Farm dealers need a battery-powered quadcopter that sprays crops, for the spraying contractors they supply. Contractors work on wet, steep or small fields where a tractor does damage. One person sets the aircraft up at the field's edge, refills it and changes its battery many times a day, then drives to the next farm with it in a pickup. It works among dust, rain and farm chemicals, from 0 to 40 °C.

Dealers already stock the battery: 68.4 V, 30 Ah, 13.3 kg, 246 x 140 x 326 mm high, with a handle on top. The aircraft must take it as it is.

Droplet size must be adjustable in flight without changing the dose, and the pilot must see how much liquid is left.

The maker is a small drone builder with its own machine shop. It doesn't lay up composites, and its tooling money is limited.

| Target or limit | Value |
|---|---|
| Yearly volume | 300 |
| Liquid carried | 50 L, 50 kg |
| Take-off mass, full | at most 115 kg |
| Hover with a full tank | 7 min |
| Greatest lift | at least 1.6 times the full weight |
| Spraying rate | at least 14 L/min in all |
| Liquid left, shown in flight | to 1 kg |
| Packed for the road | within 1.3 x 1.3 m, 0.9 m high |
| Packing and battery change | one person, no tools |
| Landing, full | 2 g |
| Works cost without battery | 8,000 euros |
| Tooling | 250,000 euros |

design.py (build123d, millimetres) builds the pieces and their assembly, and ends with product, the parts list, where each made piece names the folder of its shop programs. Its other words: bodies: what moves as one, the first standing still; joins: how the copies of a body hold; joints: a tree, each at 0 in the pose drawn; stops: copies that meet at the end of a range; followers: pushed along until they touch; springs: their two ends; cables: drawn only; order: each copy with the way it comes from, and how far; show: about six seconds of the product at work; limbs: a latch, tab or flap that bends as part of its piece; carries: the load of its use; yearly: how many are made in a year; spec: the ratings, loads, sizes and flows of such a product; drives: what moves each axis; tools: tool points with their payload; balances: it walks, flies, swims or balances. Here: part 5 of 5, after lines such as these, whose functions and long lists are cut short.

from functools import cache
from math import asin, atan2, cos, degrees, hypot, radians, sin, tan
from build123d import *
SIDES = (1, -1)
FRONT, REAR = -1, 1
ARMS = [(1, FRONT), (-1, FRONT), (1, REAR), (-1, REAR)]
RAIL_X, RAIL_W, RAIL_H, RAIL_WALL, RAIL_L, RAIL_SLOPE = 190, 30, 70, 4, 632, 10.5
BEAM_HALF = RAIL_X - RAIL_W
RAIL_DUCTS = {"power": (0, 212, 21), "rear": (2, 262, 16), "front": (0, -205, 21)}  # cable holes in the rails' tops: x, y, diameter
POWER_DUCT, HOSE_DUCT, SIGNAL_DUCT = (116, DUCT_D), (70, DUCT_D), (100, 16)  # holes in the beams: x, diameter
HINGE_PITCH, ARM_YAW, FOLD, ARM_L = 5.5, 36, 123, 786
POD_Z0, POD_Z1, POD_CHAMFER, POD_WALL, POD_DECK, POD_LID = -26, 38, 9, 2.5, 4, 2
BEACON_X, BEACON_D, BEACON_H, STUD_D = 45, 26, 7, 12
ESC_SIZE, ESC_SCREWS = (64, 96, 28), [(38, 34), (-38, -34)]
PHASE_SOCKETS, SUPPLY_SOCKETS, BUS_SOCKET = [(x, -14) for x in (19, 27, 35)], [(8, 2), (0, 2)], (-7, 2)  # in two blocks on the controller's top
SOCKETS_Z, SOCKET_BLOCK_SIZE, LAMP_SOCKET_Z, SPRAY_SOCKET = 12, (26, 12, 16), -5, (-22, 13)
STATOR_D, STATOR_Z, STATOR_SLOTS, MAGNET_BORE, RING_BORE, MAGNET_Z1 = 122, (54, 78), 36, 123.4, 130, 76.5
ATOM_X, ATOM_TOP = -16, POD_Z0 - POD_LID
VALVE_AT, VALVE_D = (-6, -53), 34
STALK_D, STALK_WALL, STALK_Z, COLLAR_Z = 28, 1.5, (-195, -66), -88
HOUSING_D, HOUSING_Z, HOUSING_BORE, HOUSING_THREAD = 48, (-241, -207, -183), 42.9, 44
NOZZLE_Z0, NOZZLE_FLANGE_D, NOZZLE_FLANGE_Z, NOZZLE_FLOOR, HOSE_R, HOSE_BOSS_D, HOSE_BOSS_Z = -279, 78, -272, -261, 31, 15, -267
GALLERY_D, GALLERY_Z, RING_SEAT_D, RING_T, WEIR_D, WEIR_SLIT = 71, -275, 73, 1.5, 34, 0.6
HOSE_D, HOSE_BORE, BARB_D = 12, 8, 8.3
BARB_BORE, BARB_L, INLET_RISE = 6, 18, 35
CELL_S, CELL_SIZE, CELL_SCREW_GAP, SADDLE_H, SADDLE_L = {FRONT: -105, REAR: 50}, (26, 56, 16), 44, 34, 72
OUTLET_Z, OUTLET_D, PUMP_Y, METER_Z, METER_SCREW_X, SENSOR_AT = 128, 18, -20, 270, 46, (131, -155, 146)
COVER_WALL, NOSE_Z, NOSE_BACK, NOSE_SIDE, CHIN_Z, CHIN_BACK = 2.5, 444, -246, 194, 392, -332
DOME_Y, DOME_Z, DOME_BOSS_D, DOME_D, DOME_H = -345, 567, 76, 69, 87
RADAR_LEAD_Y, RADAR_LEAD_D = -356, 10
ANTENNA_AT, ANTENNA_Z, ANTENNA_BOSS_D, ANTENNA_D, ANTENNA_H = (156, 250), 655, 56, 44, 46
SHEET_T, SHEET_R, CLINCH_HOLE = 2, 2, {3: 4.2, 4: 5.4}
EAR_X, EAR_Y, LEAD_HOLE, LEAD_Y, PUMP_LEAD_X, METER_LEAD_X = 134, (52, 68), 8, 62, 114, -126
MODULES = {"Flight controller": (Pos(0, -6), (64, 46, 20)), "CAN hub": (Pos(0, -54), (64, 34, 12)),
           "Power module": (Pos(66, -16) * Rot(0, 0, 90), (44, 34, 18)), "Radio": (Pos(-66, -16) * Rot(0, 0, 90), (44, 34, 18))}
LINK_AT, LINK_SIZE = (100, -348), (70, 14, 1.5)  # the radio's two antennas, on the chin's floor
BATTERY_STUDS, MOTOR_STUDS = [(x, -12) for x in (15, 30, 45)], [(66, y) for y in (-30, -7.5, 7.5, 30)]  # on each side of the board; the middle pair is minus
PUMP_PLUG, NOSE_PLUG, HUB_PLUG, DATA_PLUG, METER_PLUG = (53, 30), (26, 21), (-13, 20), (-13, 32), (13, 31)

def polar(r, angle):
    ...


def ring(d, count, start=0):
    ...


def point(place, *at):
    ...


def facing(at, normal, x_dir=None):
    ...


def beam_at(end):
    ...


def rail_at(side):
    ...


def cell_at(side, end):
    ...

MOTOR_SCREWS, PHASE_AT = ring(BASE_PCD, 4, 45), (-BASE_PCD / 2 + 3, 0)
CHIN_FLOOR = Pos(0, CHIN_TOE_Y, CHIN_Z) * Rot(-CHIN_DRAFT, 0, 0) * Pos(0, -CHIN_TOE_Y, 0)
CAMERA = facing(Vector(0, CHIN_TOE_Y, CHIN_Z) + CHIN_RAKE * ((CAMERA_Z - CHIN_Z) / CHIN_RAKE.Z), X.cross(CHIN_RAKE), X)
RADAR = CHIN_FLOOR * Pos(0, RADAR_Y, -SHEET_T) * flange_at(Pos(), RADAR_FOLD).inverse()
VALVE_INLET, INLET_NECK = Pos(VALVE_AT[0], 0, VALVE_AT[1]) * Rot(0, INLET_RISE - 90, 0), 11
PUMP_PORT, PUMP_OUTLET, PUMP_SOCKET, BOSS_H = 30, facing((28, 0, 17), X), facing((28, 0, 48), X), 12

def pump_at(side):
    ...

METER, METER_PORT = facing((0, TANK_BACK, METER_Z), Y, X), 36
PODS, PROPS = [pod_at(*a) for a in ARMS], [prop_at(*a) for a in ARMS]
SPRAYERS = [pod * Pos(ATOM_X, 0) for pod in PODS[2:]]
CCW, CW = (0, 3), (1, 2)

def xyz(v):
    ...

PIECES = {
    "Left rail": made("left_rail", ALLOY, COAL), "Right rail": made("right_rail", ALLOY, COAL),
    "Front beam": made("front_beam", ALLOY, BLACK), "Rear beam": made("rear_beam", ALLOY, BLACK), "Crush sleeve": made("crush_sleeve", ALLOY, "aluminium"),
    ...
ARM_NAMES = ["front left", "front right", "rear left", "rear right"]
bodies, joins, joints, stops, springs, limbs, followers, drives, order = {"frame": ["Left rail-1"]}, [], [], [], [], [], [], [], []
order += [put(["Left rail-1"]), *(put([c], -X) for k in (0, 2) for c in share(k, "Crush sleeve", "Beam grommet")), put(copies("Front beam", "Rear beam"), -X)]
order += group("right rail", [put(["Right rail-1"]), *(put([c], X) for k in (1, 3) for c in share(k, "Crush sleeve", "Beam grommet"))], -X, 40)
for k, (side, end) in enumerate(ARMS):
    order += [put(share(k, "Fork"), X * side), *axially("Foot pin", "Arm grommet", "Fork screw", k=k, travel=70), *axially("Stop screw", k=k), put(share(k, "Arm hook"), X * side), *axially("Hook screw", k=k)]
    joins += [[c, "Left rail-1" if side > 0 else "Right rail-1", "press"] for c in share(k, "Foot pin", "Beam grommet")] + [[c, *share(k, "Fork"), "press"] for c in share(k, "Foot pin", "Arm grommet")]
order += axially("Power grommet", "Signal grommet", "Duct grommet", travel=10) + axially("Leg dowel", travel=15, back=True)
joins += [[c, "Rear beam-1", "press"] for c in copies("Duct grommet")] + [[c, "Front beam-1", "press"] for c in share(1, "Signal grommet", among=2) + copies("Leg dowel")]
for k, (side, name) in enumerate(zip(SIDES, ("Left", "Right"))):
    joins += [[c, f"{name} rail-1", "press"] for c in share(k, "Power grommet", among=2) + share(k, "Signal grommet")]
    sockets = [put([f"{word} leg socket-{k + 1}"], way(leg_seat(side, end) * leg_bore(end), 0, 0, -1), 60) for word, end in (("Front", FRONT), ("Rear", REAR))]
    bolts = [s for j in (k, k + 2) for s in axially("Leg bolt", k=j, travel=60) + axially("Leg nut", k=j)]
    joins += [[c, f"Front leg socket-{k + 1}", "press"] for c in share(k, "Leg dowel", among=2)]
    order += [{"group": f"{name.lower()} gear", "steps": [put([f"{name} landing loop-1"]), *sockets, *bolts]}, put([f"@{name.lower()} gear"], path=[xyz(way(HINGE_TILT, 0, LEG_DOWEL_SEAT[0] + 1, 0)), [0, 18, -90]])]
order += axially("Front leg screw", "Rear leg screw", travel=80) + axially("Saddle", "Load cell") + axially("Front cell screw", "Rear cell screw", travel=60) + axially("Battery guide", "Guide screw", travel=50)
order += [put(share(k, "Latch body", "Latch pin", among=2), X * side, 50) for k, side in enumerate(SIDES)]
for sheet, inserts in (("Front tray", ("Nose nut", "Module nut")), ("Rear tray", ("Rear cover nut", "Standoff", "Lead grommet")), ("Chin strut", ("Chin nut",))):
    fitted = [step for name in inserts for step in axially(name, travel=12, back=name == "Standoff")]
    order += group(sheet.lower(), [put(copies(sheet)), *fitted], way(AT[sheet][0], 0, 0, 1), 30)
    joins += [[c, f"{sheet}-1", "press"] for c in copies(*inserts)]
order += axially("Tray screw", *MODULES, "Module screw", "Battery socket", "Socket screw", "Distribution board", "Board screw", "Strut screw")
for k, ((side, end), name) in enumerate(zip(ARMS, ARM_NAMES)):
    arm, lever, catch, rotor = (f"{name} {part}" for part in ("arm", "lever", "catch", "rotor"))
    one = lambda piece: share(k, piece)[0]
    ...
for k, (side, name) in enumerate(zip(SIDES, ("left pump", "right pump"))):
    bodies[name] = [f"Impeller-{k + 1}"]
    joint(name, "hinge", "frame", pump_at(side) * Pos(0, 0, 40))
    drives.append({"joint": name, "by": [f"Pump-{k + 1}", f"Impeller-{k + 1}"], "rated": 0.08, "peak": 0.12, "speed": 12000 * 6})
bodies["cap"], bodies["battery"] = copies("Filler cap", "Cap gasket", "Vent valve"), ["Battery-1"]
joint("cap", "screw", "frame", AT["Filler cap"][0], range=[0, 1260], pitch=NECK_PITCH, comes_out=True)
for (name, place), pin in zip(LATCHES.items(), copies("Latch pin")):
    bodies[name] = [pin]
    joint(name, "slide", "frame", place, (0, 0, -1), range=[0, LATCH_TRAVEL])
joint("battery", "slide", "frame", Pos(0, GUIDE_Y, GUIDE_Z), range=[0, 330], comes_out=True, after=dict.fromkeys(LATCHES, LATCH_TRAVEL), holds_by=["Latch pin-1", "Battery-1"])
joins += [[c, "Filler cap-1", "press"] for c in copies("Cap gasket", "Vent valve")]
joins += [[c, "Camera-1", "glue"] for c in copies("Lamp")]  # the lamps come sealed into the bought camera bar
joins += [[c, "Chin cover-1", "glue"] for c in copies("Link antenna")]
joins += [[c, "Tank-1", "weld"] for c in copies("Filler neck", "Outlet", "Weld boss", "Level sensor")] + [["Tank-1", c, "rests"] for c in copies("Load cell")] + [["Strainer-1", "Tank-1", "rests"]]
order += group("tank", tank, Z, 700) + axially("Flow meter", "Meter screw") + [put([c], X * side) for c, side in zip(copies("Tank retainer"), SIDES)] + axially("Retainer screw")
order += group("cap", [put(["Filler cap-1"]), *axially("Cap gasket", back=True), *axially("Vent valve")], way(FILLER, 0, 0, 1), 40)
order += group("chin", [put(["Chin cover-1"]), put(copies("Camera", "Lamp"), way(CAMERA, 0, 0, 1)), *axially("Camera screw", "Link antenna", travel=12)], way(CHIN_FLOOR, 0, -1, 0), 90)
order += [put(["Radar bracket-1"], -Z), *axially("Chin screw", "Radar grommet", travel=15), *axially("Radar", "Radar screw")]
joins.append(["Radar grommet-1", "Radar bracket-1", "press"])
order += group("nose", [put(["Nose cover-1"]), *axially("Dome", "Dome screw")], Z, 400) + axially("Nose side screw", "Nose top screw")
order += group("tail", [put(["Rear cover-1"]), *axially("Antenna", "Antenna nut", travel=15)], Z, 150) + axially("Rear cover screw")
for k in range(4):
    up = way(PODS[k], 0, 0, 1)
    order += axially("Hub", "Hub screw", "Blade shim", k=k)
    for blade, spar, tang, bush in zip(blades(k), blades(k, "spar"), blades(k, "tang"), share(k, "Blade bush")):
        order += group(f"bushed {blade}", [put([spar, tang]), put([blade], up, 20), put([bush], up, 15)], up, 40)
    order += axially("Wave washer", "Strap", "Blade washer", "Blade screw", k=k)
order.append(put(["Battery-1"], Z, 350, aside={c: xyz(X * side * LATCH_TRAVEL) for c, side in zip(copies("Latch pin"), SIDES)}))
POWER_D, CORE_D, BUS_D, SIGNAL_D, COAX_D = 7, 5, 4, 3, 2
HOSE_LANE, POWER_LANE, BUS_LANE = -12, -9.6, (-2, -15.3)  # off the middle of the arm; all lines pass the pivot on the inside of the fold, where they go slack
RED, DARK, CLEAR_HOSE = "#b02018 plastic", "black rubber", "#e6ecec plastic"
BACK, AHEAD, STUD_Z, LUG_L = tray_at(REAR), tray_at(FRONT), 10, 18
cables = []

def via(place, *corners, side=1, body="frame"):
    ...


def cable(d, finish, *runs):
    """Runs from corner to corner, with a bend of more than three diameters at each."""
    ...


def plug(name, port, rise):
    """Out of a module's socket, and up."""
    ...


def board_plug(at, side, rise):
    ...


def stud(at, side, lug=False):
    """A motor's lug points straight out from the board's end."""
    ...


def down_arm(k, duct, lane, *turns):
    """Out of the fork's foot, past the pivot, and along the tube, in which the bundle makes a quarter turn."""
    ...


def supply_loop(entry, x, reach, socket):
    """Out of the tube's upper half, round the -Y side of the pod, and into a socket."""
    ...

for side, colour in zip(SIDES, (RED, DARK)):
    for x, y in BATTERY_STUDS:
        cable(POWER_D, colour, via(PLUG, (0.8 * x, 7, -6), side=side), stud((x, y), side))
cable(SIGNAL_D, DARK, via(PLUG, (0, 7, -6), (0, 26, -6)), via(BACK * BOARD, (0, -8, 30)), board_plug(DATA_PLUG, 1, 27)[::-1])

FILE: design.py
for k, (side, end) in enumerate(ARMS):
    body, up, rail, beam = f"{ARM_NAMES[k]} arm", side * end, rail_at(side), beam_at(end)
    in_pod = lambda *corners: via(PODS[k], *corners, body=body)
    for j, z in enumerate((-1, 1)):
        if end == REAR:
            duct = (4, 7 * z)
            feed = stud(MOTOR_STUDS[j], side, True) + via(beam, (103.5, 2, 42 + 13 * j), (131, *duct), side=side)
        else:
            duct, (x, y, _) = (0, 4 * z), RAIL_DUCTS["power"]
            feed = stud(MOTOR_STUDS[2 + j], side, True) + via(BACK, (134 + 8 * j, 41 + 11 * j, 31), (142 + 14 * j, -44, 32), side=side)
            feed += via(rail, (x + 3.8 * z, y + 14.5, RAIL_H / 2 + 12), (x + 3.8 * z, y - 26, 4 * z + 6), (-7, -60, 4 * z), side=side)
            feed += via(beam, (BEAM_HALF + 8, 42, 4 * z), (BEAM_HALF + 8, 0, 4 * z), side=side)
        lane, loop = (POWER_LANE, 10 * z * up), ((-11, 6), -70, 52, SUPPLY_SOCKETS[0]) if z * up > 0 else ((-3, 9), -66.5, 44, SUPPLY_SOCKETS[1])
        cable(POWER_D, DARK, feed, down_arm(k, (duct[0], up * duct[1]), lane, (-12, *lane)), in_pod(*supply_loop(*loop)))
    if end == REAR:
        duct, turns = (-3.5, -9.3), [(-27, 4, -16.5)]
        feed = plug("Flight controller", 6 + k, 34) + via(AHEAD, (66, 21, 54), (126, 26, 52), side=side)
        feed += via(rail, (-8, -209, 50), (3, -192, -22), (-7, -150, -22), (-7, 200, -22), side=side) + via(beam, (BEAM_HALF + 8, -34, -8 * up), (BEAM_HALF + 8, duct[0], duct[1] * up), side=side)
    else:
        duct, turns = (9.8, 0), [(-19, 14, -16.5)]
        feed = plug("Flight controller", 6 + k, 28) + via(AHEAD, (84, -66, 46), (92, -50, -24), (110, -9.8, -24), side=side)
    cable(BUS_D, DARK, feed, down_arm(k, duct, BUS_LANE, *turns, (-12, -11, -16.2)), in_pod(*supply_loop((4, 11), -63, 37, BUS_SOCKET)))

    # The phase leads make their loop round the +Y side
    for (x, y), low, corner, (socket, mouth) in zip(ring(8.2, 3), (12, 5.7, 12), ((-21, 39, 12), (-29, 44, 6), (-35, 51, 12)), PHASE_SOCKETS):
        x, y = x + PHASE_AT[0], -y
        cable(POWER_D, DARK, in_pod((x, y, STATOR_Z[0]), (x, y, low), corner, (socket, *corner[1:]), (socket, mouth + 10, SOCKETS_Z), (socket, mouth - 3, SOCKETS_Z)))
    if end == FRONT:
        cable(SIGNAL_D, DARK, in_pod((BEACON_X, 0, ATOM_TOP + 12), (BEACON_X, 0, LAMP_SOCKET_Z), (ESC_SIZE[0] / 2 - 3, 0, LAMP_SOCKET_Z)))
    else:
        # The atomizer's lead has 50 mm to spare, coiled in the stalk
        coil = [(*polar(10.3, 120 + 90 * n), STALK_Z[1] - 6 - 12 * n) for n in range(11)]
        cable(BUS_D, DARK, in_pod((*SPRAY_SOCKET, POD_Z0 + 3), (*SPRAY_SOCKET, -42), (-21, 7.5, -60)), via(SPRAYERS[k - 2], *coil, (0, 0, HOUSING_Z[1] - 6), (0, 0, NOZZLE_FLOOR + 32), body=body))

        # The spray line: pump, flow meter, rear beam, arm, valve
        meter, (x, d) = METER * Pos(0, 0, BOSS_H + 13), HOSE_DUCT
        cable(HOSE_D, CLEAR_HOSE, via(pump_at(side) * PUMP_OUTLET, (0, 0, 0), (0, 0, 34)), via(meter, (12, METER_Z - OUTLET_Z, 0), (12, METER_PORT, 0), side=side))
        rise = via(meter, (12, -METER_PORT, 0), (12, -84, 0), side=side) + via(beam, (x - 48, 18, -204), (x + 3, -6, 0), side=side)
        inlet = via(PODS[k] * VALVE_INLET, (0, 0, (HOSE_LANE - VALVE_AT[1]) / sin(radians(INLET_RISE))), (0, 0, INLET_NECK), body=body)
        cable(HOSE_D, DARK, rise, down_arm(k, (-6, 0), (HOSE_LANE, 0), (-15, HOSE_LANE, 0)), inlet)
        drop = via(BACK, (PUMP_LEAD_X, LEAD_Y, 46), (PUMP_LEAD_X, LEAD_Y, -22), (56, 44, -60), side=side) + via(beam, (x - 36, 22, -216), side=side)
        cable(CORE_D, DARK, board_plug(PUMP_PLUG, side, 36), drop, via(Pos(), (40, 160, 345), (40, 160, 190), (40, 100, OUTLET_Z + 12), (PUMP_PORT + 48, 30, OUTLET_Z), side=side), via(pump_at(side) * PUMP_SOCKET, (0, 0, -3)))

# Through the rails to the nose
for side in SIDES:
    rail, (x0, y0, _), (x1, y1, _) = rail_at(side), RAIL_DUCTS["rear"], RAIL_DUCTS["front"]
    top, out = RAIL_H / 2, lambda *corners: via(AHEAD, *corners, side=side)
    in_rail = lambda dx, z: via(rail, (x0 + dx, y0 + 4, top + 14), (x0 + dx, y0 - 18, z), (3 + 1.2 * dx, 40, z), (3 + 1.2 * dx, y1 + 42, z), (x1 + 2.2 + dx, y1 - 12, top + 11 + 4 * (dx > 0)), side=side)
    trunk = via(BACK, (70, 51, 43), (150, 20, 46), side=side) + in_rail(-2.5, -14)
    if side > 0:
        cable(CORE_D, DARK, board_plug(NOSE_PLUG, 1, 30), trunk, out((126, 8, 38)), plug("Power module", 0, 18)[::-1])
    else:
        cable(CORE_D, DARK, board_plug(HUB_PLUG, 1, 30), trunk, out((118, 2, 38), (84, -50, 35)), plug("CAN hub", 7, 19)[::-1])
    antenna = via(Pos(side * ANTENNA_AT[0], ANTENNA_AT[1], ANTENNA_Z), (0, 0, -12), (0, 0, -24))
    cable(SIGNAL_D, DARK, antenna, in_rail(3, -22), out((126, 12, 46), (66, 16, 46)), plug("Flight controller", side > 0, 24)[::-1])
    link = via(CHIN_FLOOR * Pos(side * LINK_AT[0], LINK_AT[1], COVER_WALL), (0, 0, LINK_SIZE[2]), (0, 0, 20))
    cable(COAX_D, DARK, link, out((107, -40, -46), (107, -36, 10), (96, -6, 52)), plug("Radio", 3 + (side < 0), 32)[::-1])
    for end, port in ((FRONT, 5), (REAR, 4)):
        cell = via(cell_at(side, end), (-8 if end == FRONT else -13, -CELL_SIZE[1] / 2 if end == FRONT else 0, 4), side=side)
        beside = via(rail, (-19, CELL_S[REAR] - 4, top + SADDLE_H + 2), (-19, CELL_S[REAR] - 30, top + 2), side=side) * (end == REAR)
        lane = via(rail, (-12 if end == FRONT else -19, y1, top + 3), side=side) + out((126 - 5 * (end == REAR), -6, 22 + 5 * (end == REAR)), (92, -48, 24 + 5 * (end == REAR)))
        cable(SIGNAL_D, DARK, cell, beside, lane, plug("CAN hub", port if side > 0 else 5 - port, 11 + 5 * (end == REAR))[::-1])

cable(CORE_D, DARK, board_plug(METER_PLUG, 1, 44), via(BACK, (METER_LEAD_X, LEAD_Y, 56), (METER_LEAD_X, LEAD_Y, -30), (-56, 52, -70)), via(beam_at(REAR), (-42, 30, -226)), via(METER * Pos(-20, 0, BOSS_H), (0, 0, 50), (0, 0, 26)))
cable(BUS_D, DARK, via(facing(SENSOR_AT, (1, -1, 0)), (0, 0, 7), (0, 0, 20)), via(Pos(), (138, -166, 400), (112, -240, 440)), via(AHEAD, (112, 36, 34), (106, 8, 32), (84, -50, 35)), plug("CAN hub", 10, 19)[::-1])
for a, b, rise in ((("Power module", 1), ("Flight controller", 3), 14), (("Power module", 2), ("Radio", 1), 36), (("Power module", 3), ("CAN hub", 3), 22),
                   (("Flight controller", 2), ("Radio", 0), 12), (("Flight controller", 4), ("CAN hub", 2), 14)):
    cable(SIGNAL_D, DARK, plug(*a, rise), plug(*b, rise + MODULES[a[0]][1][2] - MODULES[b[0]][1][2])[::-1])
cable(SIGNAL_D, DARK, via(Pos(0, DOME_Y, DOME_Z), (0, 0, 0), (0, 0, -16)), plug("Flight controller", 5, 22)[::-1])
cable(SIGNAL_D, DARK, via(CAMERA, (0, 0, -16), (0, 0, -26)), via(AHEAD, (-96, -70, -30), (-100, -46, 8), (-84, -30, 46)), plug("Radio", 2, 26)[::-1])
cable(SIGNAL_D, DARK, via(RADAR, (0, -30, SHEET_T), (0, -30, -22)), via(CHIN_FLOOR, (0, RADAR_LEAD_Y, -8), (0, RADAR_LEAD_Y, 16)), via(AHEAD, (6, -94, -10), (6, -94, 25)), plug("CAN hub", 9, 11)[::-1])

SPIN = {f"{name} rotor": 1 if k in CCW else -1 for k, name in enumerate(ARM_NAMES)}
SPRAY = [f"{name} disc" for name in ARM_NAMES[2:]] + ["left pump", "right pump"]
FOLDING = next(j["after"] for j in joints if j["name"] == "front left arm")
UNLATCH, SWING_OUT = ({name: at for name, at in FOLDING.items() if name.endswith("catch") == first} for first in (True, False))

product = {
    "name": "Crop-spraying quadcopter",
    "yearly": 300,
    "pieces": PIECES, "bodies": bodies, "joins": joins, "joints": joints, "stops": stops, "springs": springs, "limbs": limbs, "followers": followers,
    "drives": drives, "cables": cables, "order": order,
    "balances": True,
    "tools": [{"on": "Tank-1", "at": [0, -40, 450], "payload_kg": 50}],
    "carries": [{"on": ["Tank-1"], "newtons": 490}],
    "show": [{"move": UNLATCH, "seconds": 0.2}, {"move": SWING_OUT, "seconds": 0.6}, {"move": {"front left arm": FOLD}, "seconds": 0.8}, {"move": {"front left arm": 0}, "seconds": 0.8},
             {"move": dict.fromkeys(SWING_OUT, 0), "seconds": 0.6}, {"move": dict.fromkeys(UNLATCH, 0), "seconds": 0.2},
             {"move": {name: 360 * turn for name, turn in SPIN.items()}, "seconds": 0.8},
             {"move": {**{name: 1800 * turn for name, turn in SPIN.items()}, **dict.fromkeys(SPRAY, 1800)}, "seconds": 2, "steady": True}],
    # Full, it hovers at 3,200 rpm and 10.6 N m on each rotor; 4,300 rpm and 19 N m lift 1.8 times its weight.
    # A pump's 35 mm impeller gives 2.4 bar shut and 2 bar at 8 L/min, of which hose, meter and barbs take 1 and the valve 0.5.
    "spec": {"grams": 47000, "volts": 68.4, "watts": 16000, "run_hours": 0.12,
             "flows": [{"of": "water", "bar": 2, "in": xyz(point(pump_at(k), 0, 0, -6)), "out": xyz(point(pump_at(k) * PUMP_OUTLET, 0, 0, BARB_L - 2)), "bore": 6} for k in SIDES]
             + [{"of": "water", "bar": 1, "in": xyz(point(pod * VALVE_INLET, 0, 0, INLET_NECK + BARB_L - 2)), "out": xyz(point(pod, ATOM_X + HOSE_R, 0, GALLERY_Z + 2)), "bore": 4} for pod in PODS[2:]]},
}
